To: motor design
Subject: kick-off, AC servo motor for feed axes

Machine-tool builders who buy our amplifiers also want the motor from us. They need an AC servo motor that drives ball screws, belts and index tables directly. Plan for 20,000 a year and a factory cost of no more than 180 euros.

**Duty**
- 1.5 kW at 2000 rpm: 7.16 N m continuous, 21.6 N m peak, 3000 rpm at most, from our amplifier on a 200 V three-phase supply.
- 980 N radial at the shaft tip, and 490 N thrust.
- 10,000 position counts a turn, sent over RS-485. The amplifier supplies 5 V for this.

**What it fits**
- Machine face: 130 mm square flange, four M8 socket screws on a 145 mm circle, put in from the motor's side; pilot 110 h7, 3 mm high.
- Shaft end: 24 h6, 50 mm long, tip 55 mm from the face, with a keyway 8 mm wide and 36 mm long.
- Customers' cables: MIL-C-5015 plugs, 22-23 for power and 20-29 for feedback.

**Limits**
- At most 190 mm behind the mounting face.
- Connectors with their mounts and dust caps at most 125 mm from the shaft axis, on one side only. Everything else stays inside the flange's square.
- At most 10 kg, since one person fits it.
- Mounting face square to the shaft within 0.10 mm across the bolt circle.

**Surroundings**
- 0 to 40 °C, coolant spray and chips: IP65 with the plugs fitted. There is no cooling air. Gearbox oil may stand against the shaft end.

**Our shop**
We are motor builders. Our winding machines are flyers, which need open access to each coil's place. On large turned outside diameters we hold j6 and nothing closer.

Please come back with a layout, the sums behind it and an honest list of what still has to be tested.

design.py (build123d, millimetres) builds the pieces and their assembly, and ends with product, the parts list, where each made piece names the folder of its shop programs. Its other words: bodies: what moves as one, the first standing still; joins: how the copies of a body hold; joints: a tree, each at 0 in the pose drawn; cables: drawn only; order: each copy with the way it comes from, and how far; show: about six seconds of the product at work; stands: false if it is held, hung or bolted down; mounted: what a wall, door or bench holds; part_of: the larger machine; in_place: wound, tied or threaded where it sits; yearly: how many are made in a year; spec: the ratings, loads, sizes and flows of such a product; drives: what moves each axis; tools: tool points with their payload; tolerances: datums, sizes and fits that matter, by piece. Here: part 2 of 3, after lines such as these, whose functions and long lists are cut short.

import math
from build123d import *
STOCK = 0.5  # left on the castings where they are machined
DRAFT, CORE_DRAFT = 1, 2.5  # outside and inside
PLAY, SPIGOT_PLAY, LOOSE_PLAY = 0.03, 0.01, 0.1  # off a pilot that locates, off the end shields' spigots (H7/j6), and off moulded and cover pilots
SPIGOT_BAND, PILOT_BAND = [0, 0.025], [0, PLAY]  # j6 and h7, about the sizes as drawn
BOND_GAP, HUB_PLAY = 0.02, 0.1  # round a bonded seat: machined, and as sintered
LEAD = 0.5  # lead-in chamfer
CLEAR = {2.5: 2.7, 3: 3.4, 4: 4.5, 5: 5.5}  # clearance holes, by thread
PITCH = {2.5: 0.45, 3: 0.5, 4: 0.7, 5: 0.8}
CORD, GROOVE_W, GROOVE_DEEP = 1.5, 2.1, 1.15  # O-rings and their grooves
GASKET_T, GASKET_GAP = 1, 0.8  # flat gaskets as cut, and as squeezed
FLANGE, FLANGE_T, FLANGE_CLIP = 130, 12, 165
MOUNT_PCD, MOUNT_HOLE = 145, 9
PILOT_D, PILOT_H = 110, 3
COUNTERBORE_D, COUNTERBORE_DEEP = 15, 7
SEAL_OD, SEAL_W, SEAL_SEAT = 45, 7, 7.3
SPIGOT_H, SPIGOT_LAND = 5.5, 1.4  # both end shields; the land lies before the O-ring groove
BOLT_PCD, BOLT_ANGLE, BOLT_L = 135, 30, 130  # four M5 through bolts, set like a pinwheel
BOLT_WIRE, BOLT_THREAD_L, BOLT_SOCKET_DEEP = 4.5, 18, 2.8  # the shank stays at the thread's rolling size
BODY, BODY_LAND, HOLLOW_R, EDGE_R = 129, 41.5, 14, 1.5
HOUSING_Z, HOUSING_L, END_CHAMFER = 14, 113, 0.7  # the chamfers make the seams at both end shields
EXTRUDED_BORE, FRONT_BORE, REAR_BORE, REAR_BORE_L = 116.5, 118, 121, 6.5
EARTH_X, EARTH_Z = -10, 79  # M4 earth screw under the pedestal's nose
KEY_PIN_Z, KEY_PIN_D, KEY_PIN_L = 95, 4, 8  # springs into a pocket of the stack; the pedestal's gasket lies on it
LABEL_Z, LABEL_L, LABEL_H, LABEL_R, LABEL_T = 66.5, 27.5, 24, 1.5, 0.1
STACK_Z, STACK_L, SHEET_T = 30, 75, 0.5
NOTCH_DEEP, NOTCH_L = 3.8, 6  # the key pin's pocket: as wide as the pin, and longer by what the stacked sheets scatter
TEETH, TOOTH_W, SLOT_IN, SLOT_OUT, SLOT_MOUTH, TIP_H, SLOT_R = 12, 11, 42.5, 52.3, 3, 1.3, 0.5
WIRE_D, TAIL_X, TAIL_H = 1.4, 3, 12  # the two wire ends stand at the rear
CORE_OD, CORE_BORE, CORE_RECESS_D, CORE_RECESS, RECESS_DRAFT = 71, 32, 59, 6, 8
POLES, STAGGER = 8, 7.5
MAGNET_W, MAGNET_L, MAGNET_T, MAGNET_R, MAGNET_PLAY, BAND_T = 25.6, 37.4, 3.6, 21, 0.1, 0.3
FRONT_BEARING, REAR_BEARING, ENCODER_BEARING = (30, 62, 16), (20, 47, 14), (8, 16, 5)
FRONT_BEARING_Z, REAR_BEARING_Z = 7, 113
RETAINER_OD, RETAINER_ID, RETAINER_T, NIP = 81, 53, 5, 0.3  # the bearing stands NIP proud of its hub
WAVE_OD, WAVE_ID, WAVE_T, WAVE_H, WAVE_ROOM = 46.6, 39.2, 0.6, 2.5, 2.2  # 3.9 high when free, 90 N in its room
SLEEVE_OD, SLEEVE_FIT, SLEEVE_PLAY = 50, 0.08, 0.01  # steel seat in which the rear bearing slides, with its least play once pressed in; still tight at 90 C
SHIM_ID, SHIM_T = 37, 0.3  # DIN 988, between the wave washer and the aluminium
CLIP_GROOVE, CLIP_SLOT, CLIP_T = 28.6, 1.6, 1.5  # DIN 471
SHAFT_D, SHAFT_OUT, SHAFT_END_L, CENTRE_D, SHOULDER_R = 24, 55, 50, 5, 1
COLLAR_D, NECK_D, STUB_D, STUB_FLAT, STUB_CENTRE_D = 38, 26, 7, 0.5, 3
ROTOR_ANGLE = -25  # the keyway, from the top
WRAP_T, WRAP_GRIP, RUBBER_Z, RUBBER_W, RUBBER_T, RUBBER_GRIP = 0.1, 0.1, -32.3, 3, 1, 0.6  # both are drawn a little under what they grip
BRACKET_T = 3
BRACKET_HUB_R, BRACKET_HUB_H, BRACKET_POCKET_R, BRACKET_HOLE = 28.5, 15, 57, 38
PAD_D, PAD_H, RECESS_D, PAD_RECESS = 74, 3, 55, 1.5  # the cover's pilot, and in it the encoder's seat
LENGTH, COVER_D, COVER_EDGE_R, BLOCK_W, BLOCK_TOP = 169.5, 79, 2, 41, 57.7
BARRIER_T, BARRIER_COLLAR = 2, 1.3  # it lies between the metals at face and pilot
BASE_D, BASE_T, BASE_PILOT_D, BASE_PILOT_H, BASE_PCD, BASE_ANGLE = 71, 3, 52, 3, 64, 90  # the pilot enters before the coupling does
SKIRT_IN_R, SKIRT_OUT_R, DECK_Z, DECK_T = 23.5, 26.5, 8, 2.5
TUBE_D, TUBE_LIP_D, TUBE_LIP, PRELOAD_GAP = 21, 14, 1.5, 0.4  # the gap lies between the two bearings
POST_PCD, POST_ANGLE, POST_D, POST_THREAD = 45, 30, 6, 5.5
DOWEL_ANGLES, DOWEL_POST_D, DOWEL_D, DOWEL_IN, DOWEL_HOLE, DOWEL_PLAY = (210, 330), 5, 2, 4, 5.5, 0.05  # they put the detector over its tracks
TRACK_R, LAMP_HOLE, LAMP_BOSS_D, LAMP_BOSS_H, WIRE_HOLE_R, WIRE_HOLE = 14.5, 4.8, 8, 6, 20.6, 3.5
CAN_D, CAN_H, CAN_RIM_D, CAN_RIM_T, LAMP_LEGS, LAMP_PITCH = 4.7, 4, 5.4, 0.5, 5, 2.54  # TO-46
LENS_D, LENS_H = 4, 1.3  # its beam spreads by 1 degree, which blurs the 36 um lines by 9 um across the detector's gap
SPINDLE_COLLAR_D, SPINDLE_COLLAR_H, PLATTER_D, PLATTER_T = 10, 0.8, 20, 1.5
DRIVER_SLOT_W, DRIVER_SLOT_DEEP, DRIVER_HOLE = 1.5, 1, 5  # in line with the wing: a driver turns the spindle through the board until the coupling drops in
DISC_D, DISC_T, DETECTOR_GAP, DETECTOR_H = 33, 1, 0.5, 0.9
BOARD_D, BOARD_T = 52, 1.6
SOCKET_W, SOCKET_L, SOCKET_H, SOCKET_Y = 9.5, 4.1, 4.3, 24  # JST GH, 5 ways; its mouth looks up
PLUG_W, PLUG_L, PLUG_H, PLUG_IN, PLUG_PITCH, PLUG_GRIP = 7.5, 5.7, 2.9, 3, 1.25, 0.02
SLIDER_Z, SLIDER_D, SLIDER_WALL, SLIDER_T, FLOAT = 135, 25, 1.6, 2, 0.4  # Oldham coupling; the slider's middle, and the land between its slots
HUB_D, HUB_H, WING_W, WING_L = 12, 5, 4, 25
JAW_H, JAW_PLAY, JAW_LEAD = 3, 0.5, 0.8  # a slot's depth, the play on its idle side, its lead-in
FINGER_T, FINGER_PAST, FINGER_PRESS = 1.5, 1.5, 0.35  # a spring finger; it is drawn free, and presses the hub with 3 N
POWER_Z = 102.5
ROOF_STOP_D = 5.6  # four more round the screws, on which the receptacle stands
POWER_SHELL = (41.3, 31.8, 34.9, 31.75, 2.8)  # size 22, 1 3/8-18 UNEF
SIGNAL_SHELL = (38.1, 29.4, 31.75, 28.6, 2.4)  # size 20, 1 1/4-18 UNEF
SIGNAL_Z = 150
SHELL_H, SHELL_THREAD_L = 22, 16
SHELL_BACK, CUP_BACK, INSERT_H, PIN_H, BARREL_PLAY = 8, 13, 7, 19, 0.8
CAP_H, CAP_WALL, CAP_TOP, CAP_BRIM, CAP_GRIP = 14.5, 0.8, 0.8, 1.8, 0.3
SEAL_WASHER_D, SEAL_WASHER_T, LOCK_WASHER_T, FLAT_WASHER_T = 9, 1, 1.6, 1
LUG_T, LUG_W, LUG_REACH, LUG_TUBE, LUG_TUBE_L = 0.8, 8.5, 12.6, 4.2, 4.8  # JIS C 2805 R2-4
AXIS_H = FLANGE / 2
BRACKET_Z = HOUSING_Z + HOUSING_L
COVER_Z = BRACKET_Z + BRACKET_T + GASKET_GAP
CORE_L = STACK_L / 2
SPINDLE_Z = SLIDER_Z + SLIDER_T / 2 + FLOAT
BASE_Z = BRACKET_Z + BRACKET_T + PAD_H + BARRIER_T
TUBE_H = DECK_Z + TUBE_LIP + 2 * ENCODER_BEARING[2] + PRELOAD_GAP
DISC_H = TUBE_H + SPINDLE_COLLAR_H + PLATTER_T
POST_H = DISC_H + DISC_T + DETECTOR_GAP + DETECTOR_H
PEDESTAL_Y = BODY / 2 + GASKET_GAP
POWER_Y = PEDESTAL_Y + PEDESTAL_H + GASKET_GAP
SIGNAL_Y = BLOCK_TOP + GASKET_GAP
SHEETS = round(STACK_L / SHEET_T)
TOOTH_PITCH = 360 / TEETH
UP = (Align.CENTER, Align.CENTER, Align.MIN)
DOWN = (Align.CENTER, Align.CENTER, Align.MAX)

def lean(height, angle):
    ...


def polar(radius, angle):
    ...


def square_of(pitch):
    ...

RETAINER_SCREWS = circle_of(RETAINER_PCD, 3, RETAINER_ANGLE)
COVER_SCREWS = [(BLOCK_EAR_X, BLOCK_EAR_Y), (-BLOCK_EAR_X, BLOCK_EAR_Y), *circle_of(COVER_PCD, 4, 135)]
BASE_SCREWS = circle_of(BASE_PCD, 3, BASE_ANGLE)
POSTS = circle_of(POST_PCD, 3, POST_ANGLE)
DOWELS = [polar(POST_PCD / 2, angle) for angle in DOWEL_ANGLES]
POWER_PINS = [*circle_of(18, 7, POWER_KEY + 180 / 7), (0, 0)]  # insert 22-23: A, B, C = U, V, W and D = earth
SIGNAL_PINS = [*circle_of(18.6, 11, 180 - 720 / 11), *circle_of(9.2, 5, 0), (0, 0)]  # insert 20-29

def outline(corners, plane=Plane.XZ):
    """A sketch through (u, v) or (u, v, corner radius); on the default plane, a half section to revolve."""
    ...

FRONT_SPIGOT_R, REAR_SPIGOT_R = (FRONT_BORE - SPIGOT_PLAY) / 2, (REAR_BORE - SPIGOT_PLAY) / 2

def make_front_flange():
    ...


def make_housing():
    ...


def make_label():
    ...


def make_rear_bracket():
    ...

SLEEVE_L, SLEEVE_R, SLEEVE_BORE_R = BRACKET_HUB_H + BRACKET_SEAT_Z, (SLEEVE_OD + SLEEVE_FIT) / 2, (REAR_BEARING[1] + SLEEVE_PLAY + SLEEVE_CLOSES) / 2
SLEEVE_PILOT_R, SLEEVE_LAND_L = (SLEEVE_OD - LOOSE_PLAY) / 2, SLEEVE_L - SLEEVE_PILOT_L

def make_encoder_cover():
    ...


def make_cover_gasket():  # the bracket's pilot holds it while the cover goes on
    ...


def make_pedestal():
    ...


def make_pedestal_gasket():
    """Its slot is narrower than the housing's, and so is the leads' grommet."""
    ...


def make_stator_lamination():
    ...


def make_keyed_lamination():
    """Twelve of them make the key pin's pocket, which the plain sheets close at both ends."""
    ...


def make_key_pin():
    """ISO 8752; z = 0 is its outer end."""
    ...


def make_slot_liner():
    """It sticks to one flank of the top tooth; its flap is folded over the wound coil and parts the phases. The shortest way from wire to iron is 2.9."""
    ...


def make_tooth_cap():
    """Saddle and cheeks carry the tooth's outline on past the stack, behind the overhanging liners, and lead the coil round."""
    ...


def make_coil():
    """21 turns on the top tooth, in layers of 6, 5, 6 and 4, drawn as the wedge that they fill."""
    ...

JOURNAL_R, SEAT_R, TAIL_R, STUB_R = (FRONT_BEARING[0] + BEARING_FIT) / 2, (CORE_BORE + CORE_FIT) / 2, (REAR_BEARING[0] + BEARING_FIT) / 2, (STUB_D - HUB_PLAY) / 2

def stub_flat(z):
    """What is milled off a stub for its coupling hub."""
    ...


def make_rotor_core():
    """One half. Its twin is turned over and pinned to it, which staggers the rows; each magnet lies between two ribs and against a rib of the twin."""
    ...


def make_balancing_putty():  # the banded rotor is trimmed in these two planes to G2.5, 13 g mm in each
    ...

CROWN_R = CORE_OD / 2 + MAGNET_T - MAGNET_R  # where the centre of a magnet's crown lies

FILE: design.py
def make_magnet():
    with BuildPart() as magnet:
        with BuildSketch():
            with Locations((0, CROWN_R)):
                Circle(MAGNET_R)
            with Locations((0, CORE_OD / 2)):
                Rectangle(MAGNET_W, 4 * MAGNET_T, mode=Mode.INTERSECT)
            Circle(CORE_OD / 2, mode=Mode.SUBTRACT)
        extrude(amount=MAGNET_L)
    return magnet.part


def make_magnet_band():  # wound taut from crown to crown
    with BuildSketch() as crowns:
        RegularPolygon(CROWN_R, POLES)
        offset(amount=MAGNET_R)
    with BuildPart() as band:
        with BuildSketch():
            RegularPolygon(CROWN_R, POLES)
            offset(amount=MAGNET_R + BAND_T)
            add(crowns.sketch, mode=Mode.SUBTRACT)
        extrude(amount=MAGNET_L)
    return band.part


def make_bearing_retainer():
    with BuildPart() as retainer:
        Cylinder(RETAINER_OD / 2, RETAINER_T, align=UP)
        Hole(RETAINER_ID / 2)
        with Locations(RETAINER_SCREWS):
            Hole(2.5)  # M5
    return retainer.part


# ---------------------------------------------------------------- encoder
def make_coupling_hub():
    with BuildSketch() as bore:
        Circle(STUB_D / 2)
        with Locations((0, STUB_D / 2 - STUB_FLAT)):
            Rectangle(STUB_D, STUB_D, align=(Align.CENTER, Align.MIN), mode=Mode.SUBTRACT)
    with BuildPart() as hub:
        with BuildSketch() as plan:
            Circle(HUB_D / 2)
            Rectangle(WING_L, WING_W)
            fillet([v for v in plan.vertices() if abs(v.Y) > 1], 0.8)
            add(bore.sketch, mode=Mode.SUBTRACT)
        extrude(amount=HUB_H)
    return hub.part


def make_coupling_slider():
    """A ring with one slot across each face, so that a wing which misses it stands on the rim and the encoder can't seat.
    In each half a finger presses the hub's wings against one flank of the slot: no backlash up to 0.027 N m, twice what the spindle asks.
    Its flanks and fingers slide on the hubs, and are greased with PFPE."""
    high, inside, near = SLIDER_T / 2 + JAW_H, SLIDER_D / 2 - SLIDER_WALL, HUB_D / 2 - FINGER_PRESS
    firm, idle = -WING_W / 2, WING_W / 2 + JAW_PLAY
    slot = [(firm, SLIDER_T / 2), (idle, SLIDER_T / 2), (idle, high - JAW_LEAD), (idle + JAW_LEAD, high), (firm - JAW_LEAD, high), (firm, high - JAW_LEAD)]
    ramp = [(near, high - 1.5 * JAW_LEAD), (near + JAW_LEAD, high), (near, high)]
    with BuildPart() as slider:
        for half in (Plane((0, 0, 0), x_dir=(1, 0, 0), z_dir=(0, 0, -1)), Plane((0, 0, 0), x_dir=(0, -1, 0), z_dir=(0, 0, 1))):
            with BuildSketch(half) as plan:
                Circle(SLIDER_D / 2)
                Circle(inside, mode=Mode.SUBTRACT)
                with Locations((FINGER_PAST, near)):
                    Rectangle(inside + FINGER_PAST, FINGER_T, align=(Align.MAX, Align.MIN))
                Circle(SLIDER_D / 2, mode=Mode.INTERSECT)
                fillet([v for v in plan.vertices() if v.X < 0 and v.Y > 1 and abs(math.hypot(v.X, v.Y) - inside) < 0.01], 0.4)
            extrude(amount=high, taper=DRAFT)
            across = Plane((0, 0, 0), x_dir=half.y_dir, z_dir=half.x_dir)
            extrude(outline(slot, across), amount=SLIDER_D, both=True, mode=Mode.SUBTRACT)
            extrude(outline(ramp, across), amount=2 * FINGER_PAST, both=True, mode=Mode.SUBTRACT)
    return slider.part


BASE_PILOT = [((BASE_PILOT_D - PLAY) / 2 - 0.3, -BASE_PILOT_H), ((BASE_PILOT_D - PLAY) / 2, 0.3 - BASE_PILOT_H), ((BASE_PILOT_D - PLAY) / 2, 0)]


def base_casting():
    front, deck = -BASE_PILOT_H - STOCK, DECK_Z + DECK_T
    with BuildPart() as casting:
        revolve(outline([
            (0, DECK_Z), (SKIRT_IN_R - lean(DECK_Z - front, 3), DECK_Z, 1), (SKIRT_IN_R, front), (BASE_PILOT_D / 2 + STOCK - 0.1, front), (BASE_PILOT_D / 2 + STOCK + 0.1, -STOCK),
            (BASE_D / 2, -STOCK), (BASE_D / 2 - 0.2, BASE_T), (SKIRT_OUT_R, BASE_T, 0.8), (SKIRT_OUT_R - lean(deck - BASE_T, 2), deck),
            (TUBE_D / 2 + lean(TUBE_H - deck, 3), deck, 1), (TUBE_D / 2, TUBE_H + STOCK), (0, TUBE_H + STOCK)]), Axis.Z)
        with BuildSketch(Plane.XY.offset(deck)):
            with Locations(POSTS):
                Circle(POST_D / 2 + lean(POST_H - deck, 2))
            with Locations(DOWELS):
                Circle(DOWEL_POST_D / 2 + lean(POST_H - deck, 2))
        extrude(amount=POST_H + STOCK - deck, taper=2)
        with BuildSketch(Plane.XY.offset(deck)):
            with Locations((TRACK_R - LAMP_BOSS_D / 4, 0)):
                SlotOverall(1.5 * LAMP_BOSS_D, LAMP_BOSS_D)
        extrude(amount=LAMP_BOSS_H, taper=3)
        seat, lip = ENCODER_BEARING[1] / 2 - STOCK, TUBE_LIP_D / 2 - STOCK
        revolve(outline([(0, DECK_Z), (lip - 0.2, DECK_Z), (lip, DECK_Z + TUBE_LIP + STOCK), (seat - 0.3, DECK_Z + TUBE_LIP + STOCK), (seat + 0.2, TUBE_H + STOCK),
                         (0, TUBE_H + STOCK)]), Axis.Z, mode=Mode.SUBTRACT)
    return casting.part


def make_encoder_base():
    seat = (ENCODER_BEARING[1] + BOND_GAP) / 2
    with BuildPart() as base:
        add(base_casting())
        revolve(outline([(0, -BASE_PILOT_H), *BASE_PILOT, (BASE_D, 0), (BASE_D, -2 * BASE_PILOT_H), (0, -2 * BASE_PILOT_H)]), Axis.Z, mode=Mode.SUBTRACT)
        split(bisect_by=Plane.XY.offset(POST_H), keep=Keep.BOTTOM)
        revolve(outline([(0, DECK_Z), (TUBE_LIP_D / 2, DECK_Z), (TUBE_LIP_D / 2, DECK_Z + TUBE_LIP), (seat, DECK_Z + TUBE_LIP), (seat, TUBE_H - 0.3), (seat + 0.3, TUBE_H),
                         (TUBE_D / 2 + 1, TUBE_H), (TUBE_D / 2 + 1, POST_H), (0, POST_H)]), Axis.Z, mode=Mode.SUBTRACT)
        with Locations(BASE_SCREWS):
            Hole(CLEAR[3] / 2)
        with Locations((TRACK_R, 0)):
            Hole(LAMP_HOLE / 2)
        with Locations((WIRE_HOLE_R, 0)):
            Hole(WIRE_HOLE / 2)
        with Locations([(x, y, POST_H) for x, y in POSTS]):
            Hole(1.25, POST_THREAD + 1)  # M2.5
        with Locations([(x, y, POST_H) for x, y in DOWELS]):
            Hole(DOWEL_D / 2, DOWEL_HOLE)
    return base.part


BARRIER_BORE_R, BARRIER_COLLAR_R = BASE_PILOT_D / 2, (RECESS_D - PLAY) / 2  # close seats: the coupling slides by the encoder's offset at every turn
BARRIER_PILOT = [(BARRIER_COLLAR_R - 0.3, -BARRIER_COLLAR), (BARRIER_COLLAR_R, 0.3 - BARRIER_COLLAR), (BARRIER_COLLAR_R, 0)]


def make_heat_barrier():
    """z = 0 lies on the bracket's pad; the collar enters the recess, and the base's pilot enters the collar."""
    with BuildPart() as barrier:
        revolve(outline([(BARRIER_BORE_R, -BARRIER_COLLAR), *BARRIER_PILOT, (BASE_D / 2, 0), (BASE_D / 2 - lean(BARRIER_T, DRAFT), BARRIER_T),
                         (BARRIER_BORE_R + LEAD, BARRIER_T), (BARRIER_BORE_R, BARRIER_T - LEAD)]), Axis.Z)
        with Locations(BASE_SCREWS):
            Hole(CLEAR[3] / 2)
    return barrier.part


def make_board_dowel():
    with BuildPart() as dowel:
        Cylinder(DOWEL_D / 2, 3 * DOWEL_D, align=UP)
        chamfer(dowel.edges().filter_by(GeomType.CIRCLE), 0.2)
    return dowel.part


SPINDLE_COLLAR_Z, SPINDLE_DISC_Z = BASE_Z + TUBE_H - SPINDLE_Z, BASE_Z + DISC_H - SPINDLE_Z
SPINDLE_R = (ENCODER_BEARING[0] - BOND_GAP) / 2
SPINDLE_FRONT = [
    (STUB_R - LEAD, 0), (STUB_R, LEAD), (STUB_R, HUB_H), (SPINDLE_R - 0.2, HUB_H), (SPINDLE_R, HUB_H + LEAD), (SPINDLE_R, SPINDLE_COLLAR_Z),
    (SPINDLE_COLLAR_D / 2, SPINDLE_COLLAR_Z), (SPINDLE_COLLAR_D / 2, SPINDLE_DISC_Z - PLATTER_T), (PLATTER_D / 2, SPINDLE_DISC_Z - PLATTER_T), (PLATTER_D / 2, SPINDLE_DISC_Z)]
SPINDLE_REAR = [
    ((SPINDLE_COLLAR_D - PLAY) / 2 - 0.3, SPINDLE_DISC_Z + DISC_T + 0.4), ((SPINDLE_COLLAR_D - PLAY) / 2, SPINDLE_DISC_Z + DISC_T + 0.1),
    ((SPINDLE_COLLAR_D - PLAY) / 2, SPINDLE_DISC_Z), (PLATTER_D / 2, SPINDLE_DISC_Z)]


def make_encoder_spindle():
    with BuildPart() as spindle:
        revolve(outline([(0, 0), *SPINDLE_FRONT, *SPINDLE_REAR[-2::-1], (0, SPINDLE_REAR[0][1])]), Axis.Z)
        add(stub_flat(0), mode=Mode.SUBTRACT)
        with Locations((0, 0, SPINDLE_REAR[0][1])):
            Box(PLATTER_D, DRIVER_SLOT_W, DRIVER_SLOT_DEEP, align=DOWN, mode=Mode.SUBTRACT)
    return spindle.part


def make_code_disc():
    with BuildPart() as disc:
        Cylinder(DISC_D / 2, DISC_T, align=UP)
        Hole(SPINDLE_COLLAR_D / 2)
    return disc.part


def make_encoder_board():
    with BuildPart() as board:
        Cylinder(BOARD_D / 2, BOARD_T, align=UP)
        with Locations(POSTS):
            Hole(CLEAR[2.5] / 2)
        with Locations(DOWELS):
            Hole((DOWEL_D + DOWEL_PLAY) / 2)
        Hole(DRIVER_HOLE / 2)
    return board.part


def make_encoder_lamp():
    """z = 0 is the face of its rim that lies under the deck."""
    with BuildPart() as lamp:
        Cylinder(CAN_D / 2, CAN_H, align=UP)
        Cylinder(CAN_RIM_D / 2, CAN_RIM_T, align=DOWN)
        with GridLocations(0, LAMP_PITCH, 1, 2):
            Cylinder(0.25, LAMP_LEGS, align=DOWN)
    return lamp.part


def make_lamp_lens():
    """The collimator, sealed into the lamp's can."""
    with BuildPart() as lens:
        with BuildSketch(Plane.XZ):
            with BuildLine():
                crown = TangentArc((0, LENS_H), (LENS_D / 2, 0), tangent=(1, 0))
                Polyline(crown @ 1, (0, 0), crown @ 0)
            make_face()
        revolve(axis=Axis.Z)
    return lens.part


def plug_section(less=0):
    """The plug's nose with its key rib, seen along the wires."""
    with BuildSketch(Plane.XZ) as section:
        with Locations((0, SOCKET_H / 2)):
            Rectangle(PLUG_W, PLUG_H - 2 * less)
        with Locations((PLUG_W / 2, (SOCKET_H + PLUG_H) / 2 - 0.5)):
            Rectangle(1.2, 1)
    return section.sketch


def make_board_socket():
    with BuildPart() as socket:
        Box(SOCKET_W, SOCKET_L, SOCKET_H, align=(Align.CENTER, Align.MAX, Align.MIN))
        extrude(plug_section(PLUG_GRIP), amount=PLUG_IN, mode=Mode.SUBTRACT)
    return socket.part


def make_board_plug():
    with BuildPart() as plug:
        extrude(plug_section(), amount=PLUG_IN)
        extrude(plug_section(), amount=PLUG_IN - PLUG_L)
    return plug.part


# ---------------------------------------------------------------- bearings and seals
def bearing_ring(size, inner):
    """Balls, cage and seals are drawn as one with the outer ring, and the balls' track runs in the inner ring's groove."""
    bore, outside, width = size
    race, ball, pitch = bore / 2 + 0.16 * (outside - bore), 0.13 * (outside - bore), (bore + outside) / 4
    with BuildPart() as ring:
        with BuildSketch(Plane.XZ):
            if inner:
                add(outline([(bore / 2, 0), (race, 0), (race, width), (bore / 2, width)], Plane.XY))
            else:
                add(outline([(race + 0.15, 0), (outside / 2 - 0.3, 0), (outside / 2, 0.3), (outside / 2, width - 0.3), (outside / 2 - 0.3, width), (race + 0.15, width)], Plane.XY))
            with Locations((pitch, width / 2)):
                Circle(ball + 0.02 * inner, mode=Mode.SUBTRACT if inner else Mode.ADD)
        revolve(axis=Axis.Z)
    return ring.part


def make_front_bearing_inner():
    return bearing_ring(FRONT_BEARING, True)


def make_front_bearing_outer():
    return bearing_ring(FRONT_BEARING, False)


def make_rear_bearing_inner():
    return bearing_ring(REAR_BEARING, True)


def make_rear_bearing_outer():
    return bearing_ring(REAR_BEARING, False)


def make_encoder_bearing_inner():
    return bearing_ring(ENCODER_BEARING, True)


def make_encoder_bearing_outer():
    return bearing_ring(ENCODER_BEARING, False)


def make_wave_washer():
    wave = (WAVE_H - WAVE_T) / 2
    rims = [Edge.make_spline([(*polar(d / 2, a), wave + wave * math.cos(math.radians(3 * a))) for a in range(0, 360, 10)], periodic=True) for d in (WAVE_ID, WAVE_OD)]
    with BuildPart() as washer:
        extrude(Face.make_surface_from_curves(*rims), amount=WAVE_T, dir=(0, 0, 1))
    return washer.part


def make_shim_ring():
    with BuildPart() as shim:
        Cylinder(REAR_BEARING[1] / 2 - 0.1, SHIM_T, align=UP)
        Hole(SHIM_ID / 2)
    return shim.part


def make_circlip():
    inner, band, lug, lug_w, gap = CLIP_GROOVE / 2, 3.5, 5, 4, 4.2
    with BuildPart() as ring:
        with BuildSketch():
            with Locations((0, 0.2 * band)):
                Circle(inner + 0.8 * band)
            with Locations((0, -0.6 * inner)):
                Rectangle(gap + 2 * lug_w, inner + lug, align=(Align.CENTER, Align.MAX))
            Circle(inner + lug, mode=Mode.INTERSECT)
            Circle(inner, mode=Mode.SUBTRACT)
            Rectangle(gap, inner + 2 * lug, align=(Align.CENTER, Align.MAX), mode=Mode.SUBTRACT)
            with Locations([(s * (gap + lug_w) / 2, -inner - lug / 2) for s in (1, -1)]):
                Circle(1, mode=Mode.SUBTRACT)
        extrude(amount=CLIP_T)
    return ring.part


def make_oil_seal():
    """The open side with the garter spring looks along +z, toward the driven machine's oil."""
    r, h, w = FRONT_BEARING[0] / 2, (SEAL_OD - FRONT_BEARING[0]) / 2, SEAL_W
    case = [(0.93, 0), (1, 0.1), (1, 0.9), (0.93, 1), (0.72, 1), (0.68, 0.95), (0.68, 0.28)]
    lip = [(0.3, 0.28), (0.25, 0.42), (0.3, 0.56), (0.3, 0.76), (0.36, 0.8), (0.36, 0.88), (0.3, 0.95), (0.15, 0.95), (0, 0.72), (0.205, 0.28), (0.21, 0.19), (0, 0.1), (0, 0.04), (0.22, 0)]
    with BuildPart() as seal:
        revolve(outline([*[(r + a * h, b * w) for a, b in case], *[(r + a * w, b * w) for a, b in lip]]), Axis.Z)
        with Locations((0, 0, 0.66 * w)):
            Torus(r + 0.34 * w, 0.07 * w)
    return seal.part


FRONT_O_RING, REAR_O_RING = 115, 118  # bores as sold; they sit stretched on the groove's floor


def o_ring(bore):
    with BuildPart() as ring:
        Torus(bore / 2 - GROOVE_DEEP + CORD / 2, CORD / 2)
    return ring.part


def make_front_o_ring():
    return o_ring(FRONT_BORE)


def make_rear_o_ring():
    return o_ring(REAR_BORE)


# ---------------------------------------------------------------- receptacles and packing
def insert_d(shell):
    return shell[3] - 3

def receptacle(shell):
    square, pitch, thread, barrel, thickness = shell
    neck, mouth = SHELL_H - SHELL_THREAD_L, thread / 2 - 2
    with BuildPart() as body:
        with BuildSketch():
            RectangleRounded(square, square, 3)
            with Locations(square_of(pitch)):
                Circle(CLEAR[3] / 2, mode=Mode.SUBTRACT)
        extrude(amount=thickness)
        revolve(outline([(0, -SHELL_BACK), (barrel / 2, -SHELL_BACK), (barrel / 2, 1), (thread / 2, 1), (thread / 2, neck - 1.6), (thread / 2 - 0.7, neck - 1.6), (thread / 2 - 0.7, neck - 0.4),
                         (thread / 2, neck), (thread / 2, SHELL_H - 0.7), (thread / 2 - 0.7, SHELL_H), (0, SHELL_H)]), Axis.Z)
        with Locations((0, 0, SHELL_H)):
            CounterBoreHole(insert_d(shell) / 2, mouth, SHELL_H - INSERT_H)
        with Locations((mouth, 0, INSERT_H)):
            Box(2.4, 2.4, SHELL_H - INSERT_H - 1.5, align=UP)  # the key
    return body.part


def insert(shell, pins, pin_d):
    with BuildPart() as body:
        with Locations((0, 0, -SHELL_BACK)):
            Cylinder(insert_d(shell) / 2, SHELL_BACK + INSERT_H, align=UP)
        with Locations(pins):
            Hole(pin_d / 2)
    return body.part


def contact(pin_d):  # a pin with a solder cup
    r = pin_d / 2
    with BuildPart() as pin:
        revolve(outline([(0, -SHELL_BACK - 1), (r, -SHELL_BACK - 1), (r, -CUP_BACK), (r + 0.4, -CUP_BACK), (r + 0.4, -SHELL_BACK), (r, -SHELL_BACK), (r, PIN_H, 0.8 * r), (0, PIN_H)]), Axis.Z)
    return pin.part


def flange_gasket(shell, hole):
    with BuildPart() as gasket:
        with BuildSketch():
            RectangleRounded(shell[0], shell[0], 3)
            Circle(shell[3] / 2 + 0.2, mode=Mode.SUBTRACT)
            with Locations(square_of(shell[1])):
                Circle(hole / 2, mode=Mode.SUBTRACT)
        extrude(amount=GASKET_T)
    return gasket.part


def dust_cap(shell):
    """z = 0 is the inside of its top, which lies on the shell's mouth."""
    r, wall = (shell[2] - CAP_GRIP) / 2, shell[2] / 2 + CAP_WALL
    brim = wall + CAP_BRIM
    with BuildPart() as cap:
        revolve(outline([(0, 0), (r, 0), (r, CAP_TOP - CAP_H), (wall, CAP_TOP - CAP_H, 0.3), (wall, -2), (wall + 0.4, -1.6), (wall + 0.4, 0), (brim, 0, 0.3),
                         (brim, CAP_TOP, 0.3), (0, CAP_TOP)]), Axis.Z)
    return cap.part


POWER_PIN_D, SIGNAL_PIN_D = 2.4, 1.6  # contact sizes 12 and 16


def make_power_receptacle():
    return receptacle(POWER_SHELL)


def make_power_insert():
    return insert(POWER_SHELL, POWER_PINS, POWER_PIN_D)


def make_power_contact():
    return contact(POWER_PIN_D)


def make_power_gasket():
    return flange_gasket(POWER_SHELL, ROOF_STOP_D + 0.4)


def make_power_cap():
    return dust_cap(POWER_SHELL)


def make_signal_receptacle():
    return receptacle(SIGNAL_SHELL)


def make_signal_insert():
    return insert(SIGNAL_SHELL, SIGNAL_PINS, SIGNAL_PIN_D)


def make_signal_contact():
    return contact(SIGNAL_PIN_D)


def make_signal_gasket():
    return flange_gasket(SIGNAL_SHELL, CLEAR[3])


def make_signal_cap():
    return dust_cap(SIGNAL_SHELL)


def make_earth_terminal():
    with BuildPart() as lug:
        with BuildSketch():
            Circle(LUG_W / 2)
            Rectangle(LUG_REACH - 3, LUG_TUBE - 1, align=(Align.MIN, Align.CENTER))
            Circle(2.15, mode=Mode.SUBTRACT)
        extrude(amount=LUG_T)
        with BuildSketch(Plane.YZ.offset(LUG_REACH)):
            with Locations((0, LUG_TUBE / 2 + 0.05)):
                Circle(LUG_TUBE / 2)
                Circle(LUG_TUBE / 2 - LUG_T, mode=Mode.SUBTRACT)
        extrude(amount=-LUG_TUBE_L)
    return lug.part


def make_shaft_wrap():
    with BuildPart() as wrap:
        Cylinder(SHAFT_D / 2 + WRAP_T, SHAFT_END_L - 1, align=UP)
        Hole((SHAFT_D - WRAP_GRIP) / 2)
    return wrap.part


def make_rubber_band():
    r = SHAFT_D / 2 + WRAP_T
    with BuildPart() as band:
        revolve(outline([(r - RUBBER_GRIP / 2, 0), (r + RUBBER_T, 0, 0.4), (r + RUBBER_T, RUBBER_W, 0.4), (r - RUBBER_GRIP / 2, RUBBER_W)]), Axis.Z)
    return band.part


# ---------------------------------------------------------------- screws and washers
SOCKET_HEADS = {3: (5.5, 2.5), 4: (7, 3), 5: (8.5, 4)}  # ISO 4762: head, key
PAN_HEADS = {2.5: (5, 2.1), 3: (5.5, 2.4), 4: (7, 2.6)}  # head, height
SPRING_3, SPRING_4, FLAT_3, TOOTHED_3 = (5.2, 0.7), (6.6, 1), (7, 0.5), (6.5, 0.45)  # captive washers of JIS B 1188: outside, thickness
POWER_WASHERS, SIGNAL_WASHERS = (TOOTHED_3, FLAT_3, SPRING_3), (FLAT_3, SPRING_3)  # from the work up; the teeth bite into the receptacle's shell and earth it
POWER_SCREW_L, SIGNAL_SCREW_L, EARTH_SCREW_L, COVER_SCREW_L, BASE_SCREW_L = 32, 8, 6, 10, 12


def washers_h(washers):
    return sum(thickness for outside, thickness in washers)


def shank_and_washers(d, length, head, washers):
    """From a screw's tip to its head's rim; z = 0 bears on the work."""
    high = washers_h(washers)
    rings = [(outside / 2, washers_h(washers[:k + top])) for k, (outside, thickness) in enumerate(washers) for top in (0, 1)]
    return [(0, high - length), (0.38 * d, high - length), (d / 2, high - length + 0.12 * d), (d / 2, 0), *rings, (head / 2, high)]


def cap_screw(d, length, washers=()):
    head, key = SOCKET_HEADS[d]
    top = washers_h(washers) + d
    with BuildPart() as screw:
        revolve(outline([*shank_and_washers(d, length, head, washers), (head / 2, top - 0.1 * d), (0.45 * head, top), (0, top)]), Axis.Z)
        with BuildSketch(Plane.XY.offset(top)):
            RegularPolygon(key / 2, 6, major_radius=False)
        extrude(amount=-0.55 * d, mode=Mode.SUBTRACT)
    return screw.part


def pan_screw(d, length, washers=()):
    head, high = PAN_HEADS[d]
    top = washers_h(washers) + high
    with BuildPart() as screw:
        revolve(outline([*shank_and_washers(d, length, head, washers), (head / 2, top, 0.58 * high), (0, top)]), Axis.Z)
        with BuildSketch(Plane.XY.offset(top)):
            Rectangle(0.52 * head, 0.13 * head)
            Rectangle(0.13 * head, 0.52 * head)
        extrude(amount=-0.6 * high, mode=Mode.SUBTRACT)
    return screw.part


BOLT_HEAD = [(BOLT_WIRE / 2, -0.2), (BOLT_WIRE / 2 + 0.2, 0), (SOCKET_HEADS[5][0] / 2 - 0.2, 0), (SOCKET_HEADS[5][0] / 2, 0.2), (SOCKET_HEADS[5][0] / 2, 4.5), (SOCKET_HEADS[5][0] / 2 - 0.5, 5), (0, 5)]


def make_through_bolt():
    """A motor's tie bolt: M5 with the head of ISO 4762, beyond that standard's lengths."""
    with BuildPart() as bolt:
        revolve(outline([(0, -BOLT_L), (2.5, -BOLT_L), (2.5, BOLT_THREAD_L - BOLT_L), (BOLT_WIRE / 2, BOLT_THREAD_L - BOLT_L), *BOLT_HEAD]), Axis.Z)
        chamfer(bolt.edges().group_by(Axis.Z)[0], 0.6)
        with BuildSketch(Plane.XY.offset(BOLT_HEAD[-1][1])):
            RegularPolygon(SOCKET_HEADS[5][1] / 2, 6, major_radius=False)
        extrude(amount=-BOLT_SOCKET_DEEP, mode=Mode.SUBTRACT)
    return bolt.part


def make_retainer_screw():
    return cap_screw(5, 25)


def make_cover_screw():
    return cap_screw(4, COVER_SCREW_L, [SPRING_4])


def make_base_screw():
    return cap_screw(3, BASE_SCREW_L, [SPRING_3])


def make_board_screw():
    return pan_screw(2.5, 6)


def make_power_screw():
    return pan_screw(3, POWER_SCREW_L, POWER_WASHERS)


def make_signal_screw():
    return pan_screw(3, SIGNAL_SCREW_L, SIGNAL_WASHERS)


def make_earth_screw():
    return pan_screw(4, EARTH_SCREW_L, [SPRING_4])


def make_sealing_washer():
    """Its rubber lip is drawn as it is squeezed, against the shank."""
    with BuildPart() as washer:
        Cylinder(SEAL_WASHER_D / 2, SEAL_WASHER_T, align=UP)
        Hole(2.5)
    return washer.part


def make_flat_washer():
    with BuildPart() as washer:
        Cylinder(5, FLAT_WASHER_T, align=UP)
        Hole(2.65)
    return washer.part


def make_lock_washer():
    with BuildPart() as washer:
        Cylinder(4.4, LOCK_WASHER_T, align=UP)
        Hole(2.55)
        with Locations(Location((4.4, 0, LOCK_WASHER_T / 2), (30, 0, 0))):
            Box(4.4, 0.3, 4 * LOCK_WASHER_T, mode=Mode.SUBTRACT)
    return washer.part


# ---------------------------------------------------------------- places
MOTOR = Plane((0, 0, AXIS_H), x_dir=(0, -1, 0), z_dir=(-1, 0, 0)).location
FLIP = Rot(0, 180, 0)
FRONT, REAR, ABOVE = [1, 0, 0], [-1, 0, 0], [0, 0, 1]


def on_axis(z, angle=0, at=(0, 0)):
    return MOTOR * Pos(*at, z) * Rot(0, 0, angle)


def on_top(z, height, at=(0, 0)):
    return Pos(at[0] - z, at[1], AXIS_H + height)


def copies(name, count, first=1):
    return [f"{name}-{k}" for k in range(first, first + count)]


def through(x, y, z, way):
    """A cable's point and direction, given in the motor's own x, y and station."""
    return ["frame", [-z, -x, AXIS_H + y], [-way[2], -way[0], way[1]]]


def round_axis(radius, angle, z):
    return through(*polar(radius, angle), z, (*polar(1, angle + 90), 0))


def wire(d, finish, corners):
    """Straight runs from corner to corner, each (x, y, station), with bends of three diameters' radius."""
    points = [Vector(corner) for corner in corners]
    ways = [(b - a).normalized() for a, b in zip(points, points[1:])]
    path = [(points[0], ways[0])]
    for corner, before, after in zip(points[1:], ways, ways[1:]):
        back = lean(3 * d, before.get_angle(after) / 2)
        path += [(corner - before * back, before), (corner + after * back, after)]
    return {"d": d, "finish": finish, "through": [through(*point, tuple(way)) for point, way in [*path, (points[-1], ways[-1])]]}


# Coil k stands at 60 + 30 k degrees; W, V and U take turns. Its winding starts at the wire end of the lesser angle.
TAIL_RADIUS = math.hypot(TAIL_X, (SLOT_IN + SLOT_OUT) / 2)
TAIL_ANGLE = math.degrees(math.asin(TAIL_X / TAIL_RADIUS))
TAIL_Z = STACK_Z + STACK_L + TAIL_H
COIL_ANGLES = [60 + TOOTH_PITCH * k for k in range(TEETH)]
PHASE_COLOURS = ("blue plastic", "white plastic", "red plastic")
LEAD_D, LEAD_Y, LEAD_SWING = 2.1, 68.9, 54.5  # 1.5 mm2 in FEP; its level under the cups, and its radius on the way to a coil
LOOP_LOW, LOOP_HIGH, LOOP_Z, LOOP_LANE, LOOP_SLANT = 66.6, 79.4, 76.6, 4.5, 60  # the service loops in the pedestal's nose
LINK_D, LINK_RISE, LINK_LANE = 2, 2.6, 3.5  # sleeved winding wire, in three lanes behind the wire ends


def jumper(start, end, radius, rise, finish):
    """A sleeved link behind the coils, from one wire end to another."""
    return {"d": LINK_D, "finish": finish, "through": [
        round_axis(TAIL_RADIUS, start, TAIL_Z), *[round_axis(radius, a, TAIL_Z + rise) for a in (start + 13, end - 13)], round_axis(TAIL_RADIUS, end, TAIL_Z)]}


def phase_lead(k):
    """Its loop holds 60 mm of slack, so that the cups are soldered and sleeved with the receptacle lifted well clear of the pedestal."""
    forward, side = POWER_PINS[2 - k]
    cup, x, angle = (-side, POWER_Z - forward), (1 - k) * LOOP_LANE, COIL_ANGLES[k] - TAIL_ANGLE
    crest = LOOP_Z + 3.1 * LEAD_D + lean(3 * LEAD_D, LOOP_SLANT / 2)
    loop = [(x, LEAD_Y, crest + lean(LOOP_HIGH - LEAD_Y, 90 - LOOP_SLANT)), (x, LOOP_HIGH, crest), (x, LOOP_HIGH, LOOP_Z), (x, LOOP_LOW, LOOP_Z), (x, LOOP_LOW, TAIL_Z)]
    swing = [] if k == 1 else [(x, LEAD_SWING + 1, TAIL_Z), (*polar(LEAD_SWING, angle + 6 * (1 - k)), TAIL_Z)]
    return wire(LEAD_D, PHASE_COLOURS[k], [(cup[0], POWER_Y - CUP_BACK, cup[1]), (cup[0], LEAD_Y, cup[1]), *loop, *swing, (*polar(TAIL_RADIUS, angle), TAIL_Z)])


def earth_lead():
    """It runs round behind the cups; drawn taut, it lets them stand over 25 mm above the pedestal."""
    forward, side = POWER_PINS[3]
    z, back = POWER_Z - forward, TAIL_Z + 1
    return wire(LEAD_D, "green plastic", [
        (EARTH_X, BODY / 2 + LUG_TUBE / 2, EARTH_Z + LUG_REACH), (EARTH_X - 1, LEAD_Y, back), (-side + 2, LEAD_Y, back), (-side, LEAD_Y, z), (-side, POWER_Y - CUP_BACK, z)])


def signal_wire(k, finish):
    """Its fold lets the cover be drawn off far enough to reach the plug."""
    forward, side = SIGNAL_PINS[k]
    x, y, z = (k - 2) * PLUG_PITCH, SOCKET_Y + PLUG_L - PLUG_IN, BASE_Z + POST_H + BOARD_T + SOCKET_H / 2
    low, high, fold = y + 4, y + 11, BASE_Z + BASE_T + 5.5
    return wire(1, finish, [(x, y, z), (x, low, z), (x, low, fold), (x, high, fold), (-side, high, SIGNAL_Z - forward), (-side, SIGNAL_Y - CUP_BACK, SIGNAL_Z - forward)])


def lamp_wire(side, finish):
    y, z, deck = side * LAMP_PITCH / 2, BASE_Z + DECK_Z - LAMP_LEGS, BASE_Z + DECK_Z + DECK_T
    return wire(0.8, finish, [
        (TRACK_R, y, z), (TRACK_R, y, z - 2.8), (WIRE_HOLE_R, 0.7 * side, z - 2.8), (WIRE_HOLE_R, 0.7 * side, deck + 2), (WIRE_HOLE_R + 1, y, BASE_Z + POST_H)])


def made(folder, material, finish, **more):
    return {"folder": folder, "material": material, "finish": finish, **more}


def bought(name, material, finish, grams, **more):
    return {"bought": name, "material": material, "finish": finish, "grams": grams, **more}


def thread(d, length, washers):
    """Of a screw with captive washers."""
    return [{"male": True, "d": d, "pitch": PITCH[d], "from": [0, 0, 0], "to": [0, 0, washers_h(washers) - length]}]


def put(names, way, travel):
    return {"put": [names] if isinstance(names, str) else names, "from": way, "travel": travel}


def outward(angle):
    x, y = polar(1, angle)
    return [0, -x, y]


BLACK = "#2c2c32 paint"
LAMP_UNIT = "infrared point-source LED, 850 nm, 2 V 20 mA, TO-46 can with collimating lens, 4 mm beam within 0.5 degrees"
POWER_UNIT = "MIL-C-5015 box receptacle MS3102A22-23P, 8 pins, 500 V 23 A"
SIGNAL_UNIT = "MIL-C-5015 box receptacle MS3102A20-29P, 17 pins, 500 V 13 A"
SHEET_STATIONS = [STACK_Z + k * SHEET_T for k in range(SHEETS)]
KEYED_STATIONS = [z for z in SHEET_STATIONS if abs(z + SHEET_T / 2 - KEY_PIN_Z) < NOTCH_L / 2]
PLAIN_STATIONS = [z for z in SHEET_STATIONS if z not in KEYED_STATIONS]
LAMINATIONS = [f"Keyed lamination-{KEYED_STATIONS.index(z) + 1}" if z in KEYED_STATIONS else f"Stator lamination-{PLAIN_STATIONS.index(z) + 1}" for z in SHEET_STATIONS]
CAPS, LINERS, COILS = copies("Tooth cap", 2 * TEETH), copies("Slot liner", 2 * TEETH), copies("Coil", TEETH)
CORES, CORE_KEYS, MAGNETS, PUTTY = copies("Rotor core", 2), copies("Key pin", 2, first=2), copies("Magnet", 2 * POLES), copies("Balancing putty", 2)
MAGNET_ROWS = [(STACK_Z + CORE_L - MAGNET_L, ROTOR_ANGLE), (STACK_Z + CORE_L, ROTOR_ANGLE + STAGGER)]
MAGNET_PLACES = [(z, angle + 360 * k / POLES) for z, angle in MAGNET_ROWS for k in range(POLES)]
POWER_PARTS = ["Power receptacle-1", "Power insert-1", *copies("Power contact", len(POWER_PINS))]
SIGNAL_PARTS = ["Signal receptacle-1", "Signal insert-1", *copies("Signal contact", len(SIGNAL_PINS))]
TIP = [SHAFT_OUT, 0, AXIS_H]
SPIGOT_LANDS = (SPIGOT_LAND / 2, SPIGOT_H - 2 * LEAD)  # on both sides of the O-ring's groove

product = {
    "name": "AC servo motor, 1.5 kW, 130 mm flange",
    "yearly": 20000,
    "pieces": {
        "Front flange": made("front_flange", "aluminium A380", "aluminium"),
        "Housing": made("housing", "aluminium 6063-T6", BLACK),
        "Rear bracket": made("rear_bracket", "aluminium A380", BLACK),
        "Encoder cover": made("encoder_cover", "aluminium A380", "#383842 paint"),
        "Pedestal": made("pedestal", "aluminium A380", BLACK),
        "Stator lamination": made("stator_lamination", "electrical steel M400-50A", "steel"),
        "Keyed lamination": made("keyed_lamination", "electrical steel M400-50A", "steel"),
        "Slot liner": made("slot_liner", "PET", "white plastic"),
        "Tooth cap": made("tooth_cap", "PBT-GF30 V0", "#e6d9b0 plastic"),
        "Shaft": made("shaft", "steel C45", "bright steel"),
        "Rotor core": made("rotor_core", "sintered steel", "steel"),
        "Bearing sleeve": made("bearing_sleeve", "structural steel S355", "bright steel"),
        "Bearing retainer": made("bearing_retainer", "mild steel S235", "zinc steel"),
        "Coupling hub": made("coupling_hub", "sintered steel", "steel"),
        "Coupling slider": made("coupling_slider", "PPSU", "black plastic", flexible=True),
        "Encoder base": made("encoder_base", "aluminium A380", "aluminium"),
        "Encoder spindle": made("encoder_spindle", "stainless steel 303", "stainless steel"),
        "Encoder board": made("encoder_board", "FR4", "green"),
        "Through bolt": made("through_bolt", "bolt steel 23MnB4", "blackened steel", threads=[{"male": True, "d": 5, "pitch": PITCH[5], "from": [0, 0, -BOLT_L], "to": [0, 0, BOLT_THREAD_L - BOLT_L]}]),
        "Heat barrier": made("heat_barrier", "PPS-GF40", "#6b5b45 plastic"),
        "Cover gasket": made("cover_gasket", "rubber NBR", "black rubber"),
        "Pedestal gasket": made("pedestal_gasket", "rubber NBR", "black rubber"),
        "Power gasket": made("power_gasket", "rubber NBR", "black rubber"),
        "Label": made("label", "PET", "#dcdde8 plastic"),
        "Coil": bought("enamelled copper winding wire 1.4 mm, class H, 21 turns, 9 A", "copper", "copper", 59),
        "Magnet": bought("neodymium arc magnet N38SH, 25.6 x 37.4 x 3.6, nickel plated", "neodymium", "nickel", 21),
        "Magnet band": bought("glass-fibre banding tape in epoxy, 0.3 mm", "glass fibre", "#d9d5a8 plastic", 5),
        "Balancing putty": bought("two-part epoxy balancing putty, class H", "epoxy", "#a5482f plastic", 0.5),
        "Front bearing inner": bought("ball bearing 6206-2RS, 30 x 62 x 16", "bearing steel", "steel", 60),
        "Front bearing outer": bought("ball bearing 6206-2RS, 30 x 62 x 16", "bearing steel", "steel", 140),
        "Rear bearing inner": {"bought": "BEARING 6204", "grams": 32},
        "Rear bearing outer": {"bought": "BEARING 6204", "grams": 74},
        "Encoder bearing inner": {"bought": "BEARING 688"},
        "Encoder bearing outer": {"bought": "BEARING 688"},
        "Wave washer": bought("wave spring washer for bearing 6204, 46.6 x 39.2 x 0.6, 90 N", "spring steel", "bright steel", 2.3, flexible=True),
        "Shim ring": bought("shim ring DIN 988 37 x 47 x 0.3", "steel", "bright steel", 1.5),
        "Key pin": bought("slotted spring pin ISO 8752 4 x 8, heavy duty, 11.2 kN", "spring steel", "blackened spring steel", 0.5),
        "Circlip": bought("shaft circlip DIN 471 30 x 1.5, groove 28.6 x 1.6", "spring steel", "blackened spring steel", 3.2, flexible=True),
        "Oil seal": bought("rotary shaft seal 30 x 45 x 7, type AS, nbr", "rubber NBR", "black rubber", 14),
        "Front O-ring": {"bought": f"ORING {FRONT_O_RING}x{CORD}"},
        "Rear O-ring": {"bought": f"ORING {REAR_O_RING}x{CORD}"},
        "Code disc": bought("glass code disc 33 x 10 x 1, 2500 lines, index and 8-pole commutation tracks", "glass", "clear", 2),
        "Encoder lamp": bought(LAMP_UNIT, "steel", "nickel", 0.3),
        "Lamp lens": bought(LAMP_UNIT, "glass", "clear", 0.03),
        "Board dowel": {"bought": "ISO2338 2x6"},
        "Board socket": bought("JST GH side-entry header SM05B-GHS-TB, 5 ways, 1 A", "PA6", "white plastic", 0.2),
        "Board plug": bought("JST GH keyed plug GHR-05V-S, 5 ways, 1 A", "PBT", "white plastic", 0.1),
        "Power receptacle": bought(POWER_UNIT, "aluminium", BLACK, 28),
        "Power insert": bought(POWER_UNIT, "diallyl phthalate", "blue plastic", 14),
        "Power contact": bought(POWER_UNIT, "brass", "silver", 1.3),
        "Power cap": bought("push-on dust cap for a 1 3/8 inch thread", "LDPE", "#e5203f plastic", 2.6, flexible=True),
        "Signal receptacle": bought(SIGNAL_UNIT, "aluminium", BLACK, 25),
        "Signal insert": bought(SIGNAL_UNIT, "diallyl phthalate", "blue plastic", 11),
        "Signal contact": bought(SIGNAL_UNIT, "brass", "silver", 0.6),
        "Signal gasket": bought("MIL-C-5015 flange gasket, shell 20, 1 mm", "rubber NBR", "black rubber", 1),
        "Signal cap": bought("push-on dust cap for a 1 1/4 inch thread", "LDPE", "#e5203f plastic", 2.3, flexible=True),
        "Earth terminal": bought("bare ring terminal R2-4, 2 mm2, M4", "copper, tinned", "tin", 0.8),
        "Shaft wrap": bought("clear rust-inhibiting film sleeve 24 x 0.1", "LDPE", "clear", 0.4, flexible=True),
        "Rubber band": bought("rubber band 20 x 3 x 1", "rubber NR", "#d9701e rubber", 0.3),
        "Flat washer": {"bought": "ISO7089 M5", "finish": "blackened steel"},
        "Lock washer": bought("spring lock washer M5, DIN 7980, square section, 5.1 x 8.8 x 1.6", "spring steel", "blackened steel", 0.5),
        "Retainer screw": {"bought": "ISO4762 M5x25", "finish": "blackened steel"},  # 2.5 N m, with thread locker
        "Sealing washer": bought("bonded seal M5, 5.7 x 9 x 1, nitrile", "steel", "blackened steel", 0.2),
        "Cover screw": bought("socket head screw M4 x 10 with captive spring washer", "steel", "blackened steel", 1.9, threads=thread(4, COVER_SCREW_L, [SPRING_4])),  # 1.1 N m
        "Base screw": bought("socket head screw M3 x 12 with captive spring washer", "steel", "blackened steel", 1.1, threads=thread(3, BASE_SCREW_L, [SPRING_3])),
        "Board screw": {"bought": "ISO7045 M2.5x6"},  # with thread locker
        "Power screw": bought("pan head screw M3 x 32 with captive spring, flat and toothed washers, JIS B 1188", "steel", "chrome", 2.4, threads=thread(3, POWER_SCREW_L, POWER_WASHERS)),
        "Signal screw": bought("pan head screw M3 x 8 with captive washers, JIS B 1188", "steel", "chrome", 1, threads=thread(3, SIGNAL_SCREW_L, SIGNAL_WASHERS)),
        "Earth screw": bought("pan head earth screw M4 x 6 with captive spring washer, JIS B 1188", "steel", "zinc steel", 1.4, threads=thread(4, EARTH_SCREW_L, [SPRING_4])),
    },
    "bodies": {
        "frame": ["Front flange-1", "Housing-1"],
        "rotor": ["Shaft-1", *CORES, *CORE_KEYS, *PUTTY, *MAGNETS, *copies("Magnet band", 2), "Front bearing inner-1", "Rear bearing inner-1", "Circlip-1", *copies("Coupling hub", 2),
                  "Coupling slider-1", "Encoder spindle-1", *copies("Encoder bearing inner", 2), "Code disc-1", "Shaft wrap-1", "Rubber band-1"],
    },
    "joins": [
        *[[sheet, "Housing-1", "press"] for sheet in LAMINATIONS],  # shrunk in as one stack
        *[[sheet, "Housing-1", "glue"] for sheet in LAMINATIONS],  # class F epoxy, which holds the stack and carries its heat when the housing has outgrown the fit
        ["Key pin-1", "Housing-1", "press"],
        *[[a, b, "glue"] for a, b in zip(LAMINATIONS, LAMINATIONS[1:])],  # bonding varnish
        *[[cap, LAMINATIONS[0 if k < TEETH else -1], "glue"] for k, cap in enumerate(CAPS)],  # tacked before winding, and varnished after
        *[[liner, LAMINATIONS[0], "glue"] for liner in LINERS],  # self-adhesive along the tooth's flank
        *[[coil, cap, "tie"] for coil, cap in zip(2 * COILS, CAPS)],
        *[[core, other, "press"] for core in CORES for other in ("Shaft-1", *CORE_KEYS)],
        *[[magnet, CORES[k // POLES], "glue"] for k, magnet in enumerate(MAGNETS)], *[[dab, core, "glue"] for dab, core in zip(PUTTY, CORES)],
        *[[f"Magnet band-{1 + k // POLES}", magnet, "glue"] for k, magnet in enumerate(MAGNETS)],
        ["Front bearing inner-1", "Shaft-1", "press"], ["Rear bearing inner-1", "Shaft-1", "press"],
        ["Oil seal-1", "Front flange-1", "press"], ["Bearing sleeve-1", "Rear bracket-1", "press"],
        *[[dowel, "Encoder base-1", "press"] for dowel in copies("Board dowel", 2)],
        ["Coupling hub-1", "Shaft-1", "glue"], ["Coupling hub-2", "Encoder spindle-1", "glue"],  # retaining compound; the flats drive
        *[[f"Encoder bearing inner-{k}", "Encoder spindle-1", "glue"] for k in (1, 2)],  # retaining compound, cured while a weight presses the inner rings together
        *[[f"Encoder bearing outer-{k}", "Encoder base-1", "glue"] for k in (1, 2)],
        ["Code disc-1", "Encoder spindle-1", "glue"], ["Encoder lamp-1", "Encoder base-1", "glue"],
        ["Board socket-1", "Encoder board-1", "solder"], ["Board plug-1", "Board socket-1", "press"],  # it has a latch
        ["Power cap-1", "Power receptacle-1", "press"], ["Signal cap-1", "Signal receptacle-1", "press"],
        ["Label-1", "Housing-1", "glue"], ["Shaft wrap-1", "Shaft-1", "press"], ["Rubber band-1", "Shaft wrap-1", "press"],
    ],
    "tolerances": {  # the spigots keep the shaft square to the flange; the press fits set the core's stress, the inner rings' grip, and how far the sleeve's bore closes
        "Front flange": {"features": [{"at": [(PILOT_D - PLAY) / 2, 0, -PILOT_H / 2], "size": PILOT_BAND}, *[{"at": [FRONT_SPIGOT_R, 0, HOUSING_Z + z], "size": SPIGOT_BAND} for z in SPIGOT_LANDS]]},
        "Rear bracket": {"features": [{"at": [SLEEVE_OD / 2, 0, -BRACKET_HUB_H / 2], "size": "H6"}, *[{"at": [REAR_SPIGOT_R, 0, -z], "size": SPIGOT_BAND} for z in SPIGOT_LANDS]]},
        "Shaft": {"features": [{"at": [r, 0, z], "size": "h5"} for r, z in (
            (JOURNAL_R, FRONT_BEARING_Z + FRONT_BEARING[2] / 2), (SEAT_R, STACK_Z + CORE_L), (TAIL_R, REAR_BEARING_Z + REAR_BEARING[2] / 2))]},
        "Rotor core": {"features": [{"at": [CORE_BORE / 2, 0, CORE_L / 2], "size": "H6"}]},
        "Bearing sleeve": {"features": [{"at": [SLEEVE_R, 0, SLEEVE_LAND_L / 2], "size": "h6"}, {"at": [SLEEVE_BORE_R, 0, SLEEVE_L / 2], "size": "H6"}]},
    },
    "joints": [{"name": "shaft", "type": "hinge", "on": "frame", "moves": "rotor", "at": [0, 0, AXIS_H], "axis": FRONT}],
    "drives": [{"joint": "shaft", "by": ["Coil-1", "Magnet-1"], "rated": 7.16, "peak": 21.6, "speed": 18000, "brake": False}],
    "tools": [{"on": "Shaft-1", "at": TIP, "payload_kg": 100}],
    # Rails, both from the servo amplifier in its cabinet:
    #   motor, up to 3 x 180 V, 9 A rated and 27 A peak: power pins A, B, C -> 1.5 mm2 leads -> four coils in series a phase -> star point;
    #   earth: pin D -> 1.5 mm2 lead -> ring terminal on the bare housing; shell, pedestal and housing meet on bare stops, and toothed washers earth the shell through its screws too;
    #   encoder, 5 V, 0.1 A: signal pins -> five wires (5 V, 0 V, RS-485 A and B, shield) -> keyed plug -> board; the lamp, 12 mA, hangs on the board by two wires.
    # Links and leads are laced to the coil ends and varnished with them. The encoder is taught the angle of the poles once it is fitted.
    # There is no brake, fan, fuse or stop button: the amplifier has the breaker and the overload trip, and the machine's emergency stop opens its contactor.
    "cables": [
        *[phase_lead(k) for k in range(3)], earth_lead(),
        *[jumper(COIL_ANGLES[k] + TAIL_ANGLE, COIL_ANGLES[k + 3] - TAIL_ANGLE, TAIL_RADIUS + LINK_LANE * (1 - k % 3), LINK_RISE, PHASE_COLOURS[k % 3]) for k in range(TEETH - 3)],
        *[jumper(COIL_ANGLES[k] + TAIL_ANGLE, COIL_ANGLES[k + 1] + TAIL_ANGLE, TAIL_RADIUS - LINK_LANE, 0, "black plastic") for k in (TEETH - 3, TEETH - 2)],
        *[signal_wire(k, f"{colour} plastic") for k, colour in enumerate(("green", "white", "blue", "black", "red"))],
        lamp_wire(1, "red plastic"), lamp_wire(-1, "black plastic"),
    ],
    "order": [
        {"put": ["Housing-1"]},
        {"group": "stator", "steps": [
            {"put": [LAMINATIONS[0]]}, *[put(sheet, REAR, 5) for sheet in LAMINATIONS[1:]],
            put(LINERS[::2], REAR, 85), put(LINERS[1::2], REAR, 85), put(CAPS[:TEETH], FRONT, 10), put(CAPS[TEETH:], REAR, 10), {"put": COILS, "in_place": "wound"}]},
        put("@stator", REAR, 115), put("Key pin-1", ABOVE, 10),
        {"group": "rotor", "steps": [
            {"put": ["Shaft-1"]},
            {"group": "core", "steps": [{"put": [CORES[0]]}, put(CORE_KEYS, REAR, 10), put(CORES[1], REAR, 10)]}, put("@core", REAR, 110),
            *[put(magnet, outward(angle + 90), 10) for magnet, (z, angle) in zip(MAGNETS, MAGNET_PLACES)], *[{"put": [band], "in_place": "wound"} for band in copies("Magnet band", 2)],
            put(PUTTY[0], FRONT, 10), put(PUTTY[1], REAR, 10),
            put("Bearing retainer-1", FRONT, 90), put(["Front bearing inner-1", "Front bearing outer-1"], FRONT, 85), put("Circlip-1", FRONT, 70),
            put(["Rear bearing inner-1", "Rear bearing outer-1"], REAR, 25), put("Coupling hub-1", REAR, 10),
            {"group": "flange", "steps": [{"put": ["Front flange-1"]}, put("Front O-ring-1", REAR, 15)]},
            put("@flange", FRONT, 85), put(copies("Sealing washer", 3), FRONT, 10), put(copies("Retainer screw", 3), FRONT, 35)]},
        put("@rotor", FRONT, 130),
        {"group": "bracket", "steps": [{"put": ["Rear bracket-1"]}, put("Bearing sleeve-1", FRONT, 20), put("Rear O-ring-1", FRONT, 15), put("Shim ring-1", FRONT, 20), put("Wave washer-1", FRONT, 20)]},
        put("@bracket", REAR, 30), put(copies("Flat washer", 4), REAR, 10), put(copies("Lock washer", 4), REAR, 10), put(copies("Through bolt", 4), REAR, 135),
        put("Oil seal-1", FRONT, 65),
        put("Pedestal gasket-1", ABOVE, 10), put("Earth terminal-1", ABOVE, 10), put("Earth screw-1", ABOVE, 10), put("Pedestal-1", ABOVE, 15),
        put("Power gasket-1", ABOVE, 10), put(POWER_PARTS, ABOVE, 20), put(copies("Power screw", 4), ABOVE, 35),
        {"group": "encoder", "steps": [
            {"put": ["Encoder base-1"]}, put(["Encoder lamp-1", "Lamp lens-1"], FRONT, 20), put(copies("Board dowel", 2), REAR, 10),
            *[put([f"Encoder bearing inner-{k}", f"Encoder bearing outer-{k}"], REAR, 15) for k in (1, 2)],
            put("Encoder spindle-1", REAR, 25), put("Coupling hub-2", FRONT, 15), put("Code disc-1", REAR, 10),
            {"group": "board", "steps": [{"put": ["Encoder board-1"]}, put("Board socket-1", REAR, 5)]},
            put("@board", REAR, 10), put(copies("Board screw", 3), REAR, 10)]},
        put("Coupling slider-1", REAR, 10), put("Heat barrier-1", REAR, 10), put("@encoder", REAR, 15), put(copies("Base screw", 3), REAR, 35),
        {"group": "cover", "steps": [
            {"put": ["Encoder cover-1"]}, put("Signal gasket-1", ABOVE, 10), put(SIGNAL_PARTS, ABOVE, 25), put(copies("Signal screw", 4), ABOVE, 30)]},
        put("Cover gasket-1", REAR, 40), put("Board plug-1", ABOVE, 8), put("@cover", REAR, 40), put(copies("Cover screw", len(COVER_SCREWS)), REAR, 50),
        put("Label-1", [0, -1, 0], 10), put(["Power cap-1", "Signal cap-1"], ABOVE, 20),
        put("Shaft wrap-1", FRONT, 55), put("Rubber band-1", FRONT, 30),
    ],
    "show": [{"move": {"shaft": 90}, "seconds": 0.7}, {"move": {"shaft": 180}, "seconds": 0.7}, {"move": {"shaft": 1260}, "seconds": 2.6, "steady": True}, {"move": {"shaft": 0}, "seconds": 2}],
    "stands": False,
    "mounted": ["Front flange-1"],
    "part_of": "machine tool feed axis",
    "spec": {
        "size": [LENGTH + SHAFT_OUT, FLANGE, 176], "grams": 9000, "volts": 200, "watts": 1500, "ip": 65,
        "mates": [["Front flange-1", f"PCD {MOUNT_PCD}"]],
        "loads": [{"on": "Shaft-1", "newtons": 980, "way": [0, 0, -1], "at": TIP}, {"on": "Shaft-1", "newtons": 490, "way": REAR, "at": TIP}, {"joint": "shaft", "newton_metres": 21.6}],
    },
}

if __name__ == "__main__":
    lamination, liner, tooth_cap, coil = make_stator_lamination(), make_slot_liner(), make_tooth_cap(), make_coil()
    keyed, key_pin, dowel = make_keyed_lamination(), make_key_pin(), make_board_dowel()
    core, putty, magnet, band, hub = make_rotor_core(), make_balancing_putty(), make_magnet(), make_magnet_band(), make_coupling_hub()

    core_places = [on_axis(STACK_Z, ROTOR_ANGLE), on_axis(STACK_Z + STACK_L, ROTOR_ANGLE + STAGGER) * FLIP]
    small_inner, small_outer = make_encoder_bearing_inner(), make_encoder_bearing_outer()
    power_contact, signal_contact = make_power_contact(), make_signal_contact()
    bolt, flat_washer, lock_washer = make_through_bolt(), make_flat_washer(), make_lock_washer()
    retainer_screw, sealing_washer = make_retainer_screw(), make_sealing_washer()
    cover_screw, base_screw, board_screw = make_cover_screw(), make_base_screw(), make_board_screw()
    power_screw, signal_screw = make_power_screw(), make_signal_screw()
    teeth = [angle - 90 for angle in COIL_ANGLES]
    encoder_bearings = [BASE_Z + DECK_Z + TUBE_LIP + k * (ENCODER_BEARING[2] + PRELOAD_GAP) for k in range(2)]
    counterbore, board_top = COUNTERBORE_DEEP - PILOT_H, BASE_Z + POST_H + BOARD_T
    assembly = Compound(children=[
        on_axis(0) * make_front_flange(),  # Front flange-1
        on_axis(HOUSING_Z) * make_housing(),  # Housing-1
        on_axis(BRACKET_Z) * make_rear_bracket(),  # Rear bracket-1
        on_axis(COVER_Z) * make_encoder_cover(),  # Encoder cover-1
        on_axis(BRACKET_Z + BRACKET_T) * make_cover_gasket(),  # Cover gasket-1
        on_top(POWER_Z, PEDESTAL_Y) * make_pedestal(),  # Pedestal-1
        on_top(POWER_Z, BODY / 2) * make_pedestal_gasket(),  # Pedestal gasket-1
        Location((-LABEL_Z, -BODY / 2, AXIS_H), (90, 0, 0)) * make_label(),  # Label-1
        *[on_axis(z) * lamination for z in PLAIN_STATIONS],  # Stator lamination
        *[on_axis(z) * keyed for z in KEYED_STATIONS],  # Keyed lamination
        on_top(KEY_PIN_Z, BODY / 2) * key_pin,  # Key pin-1
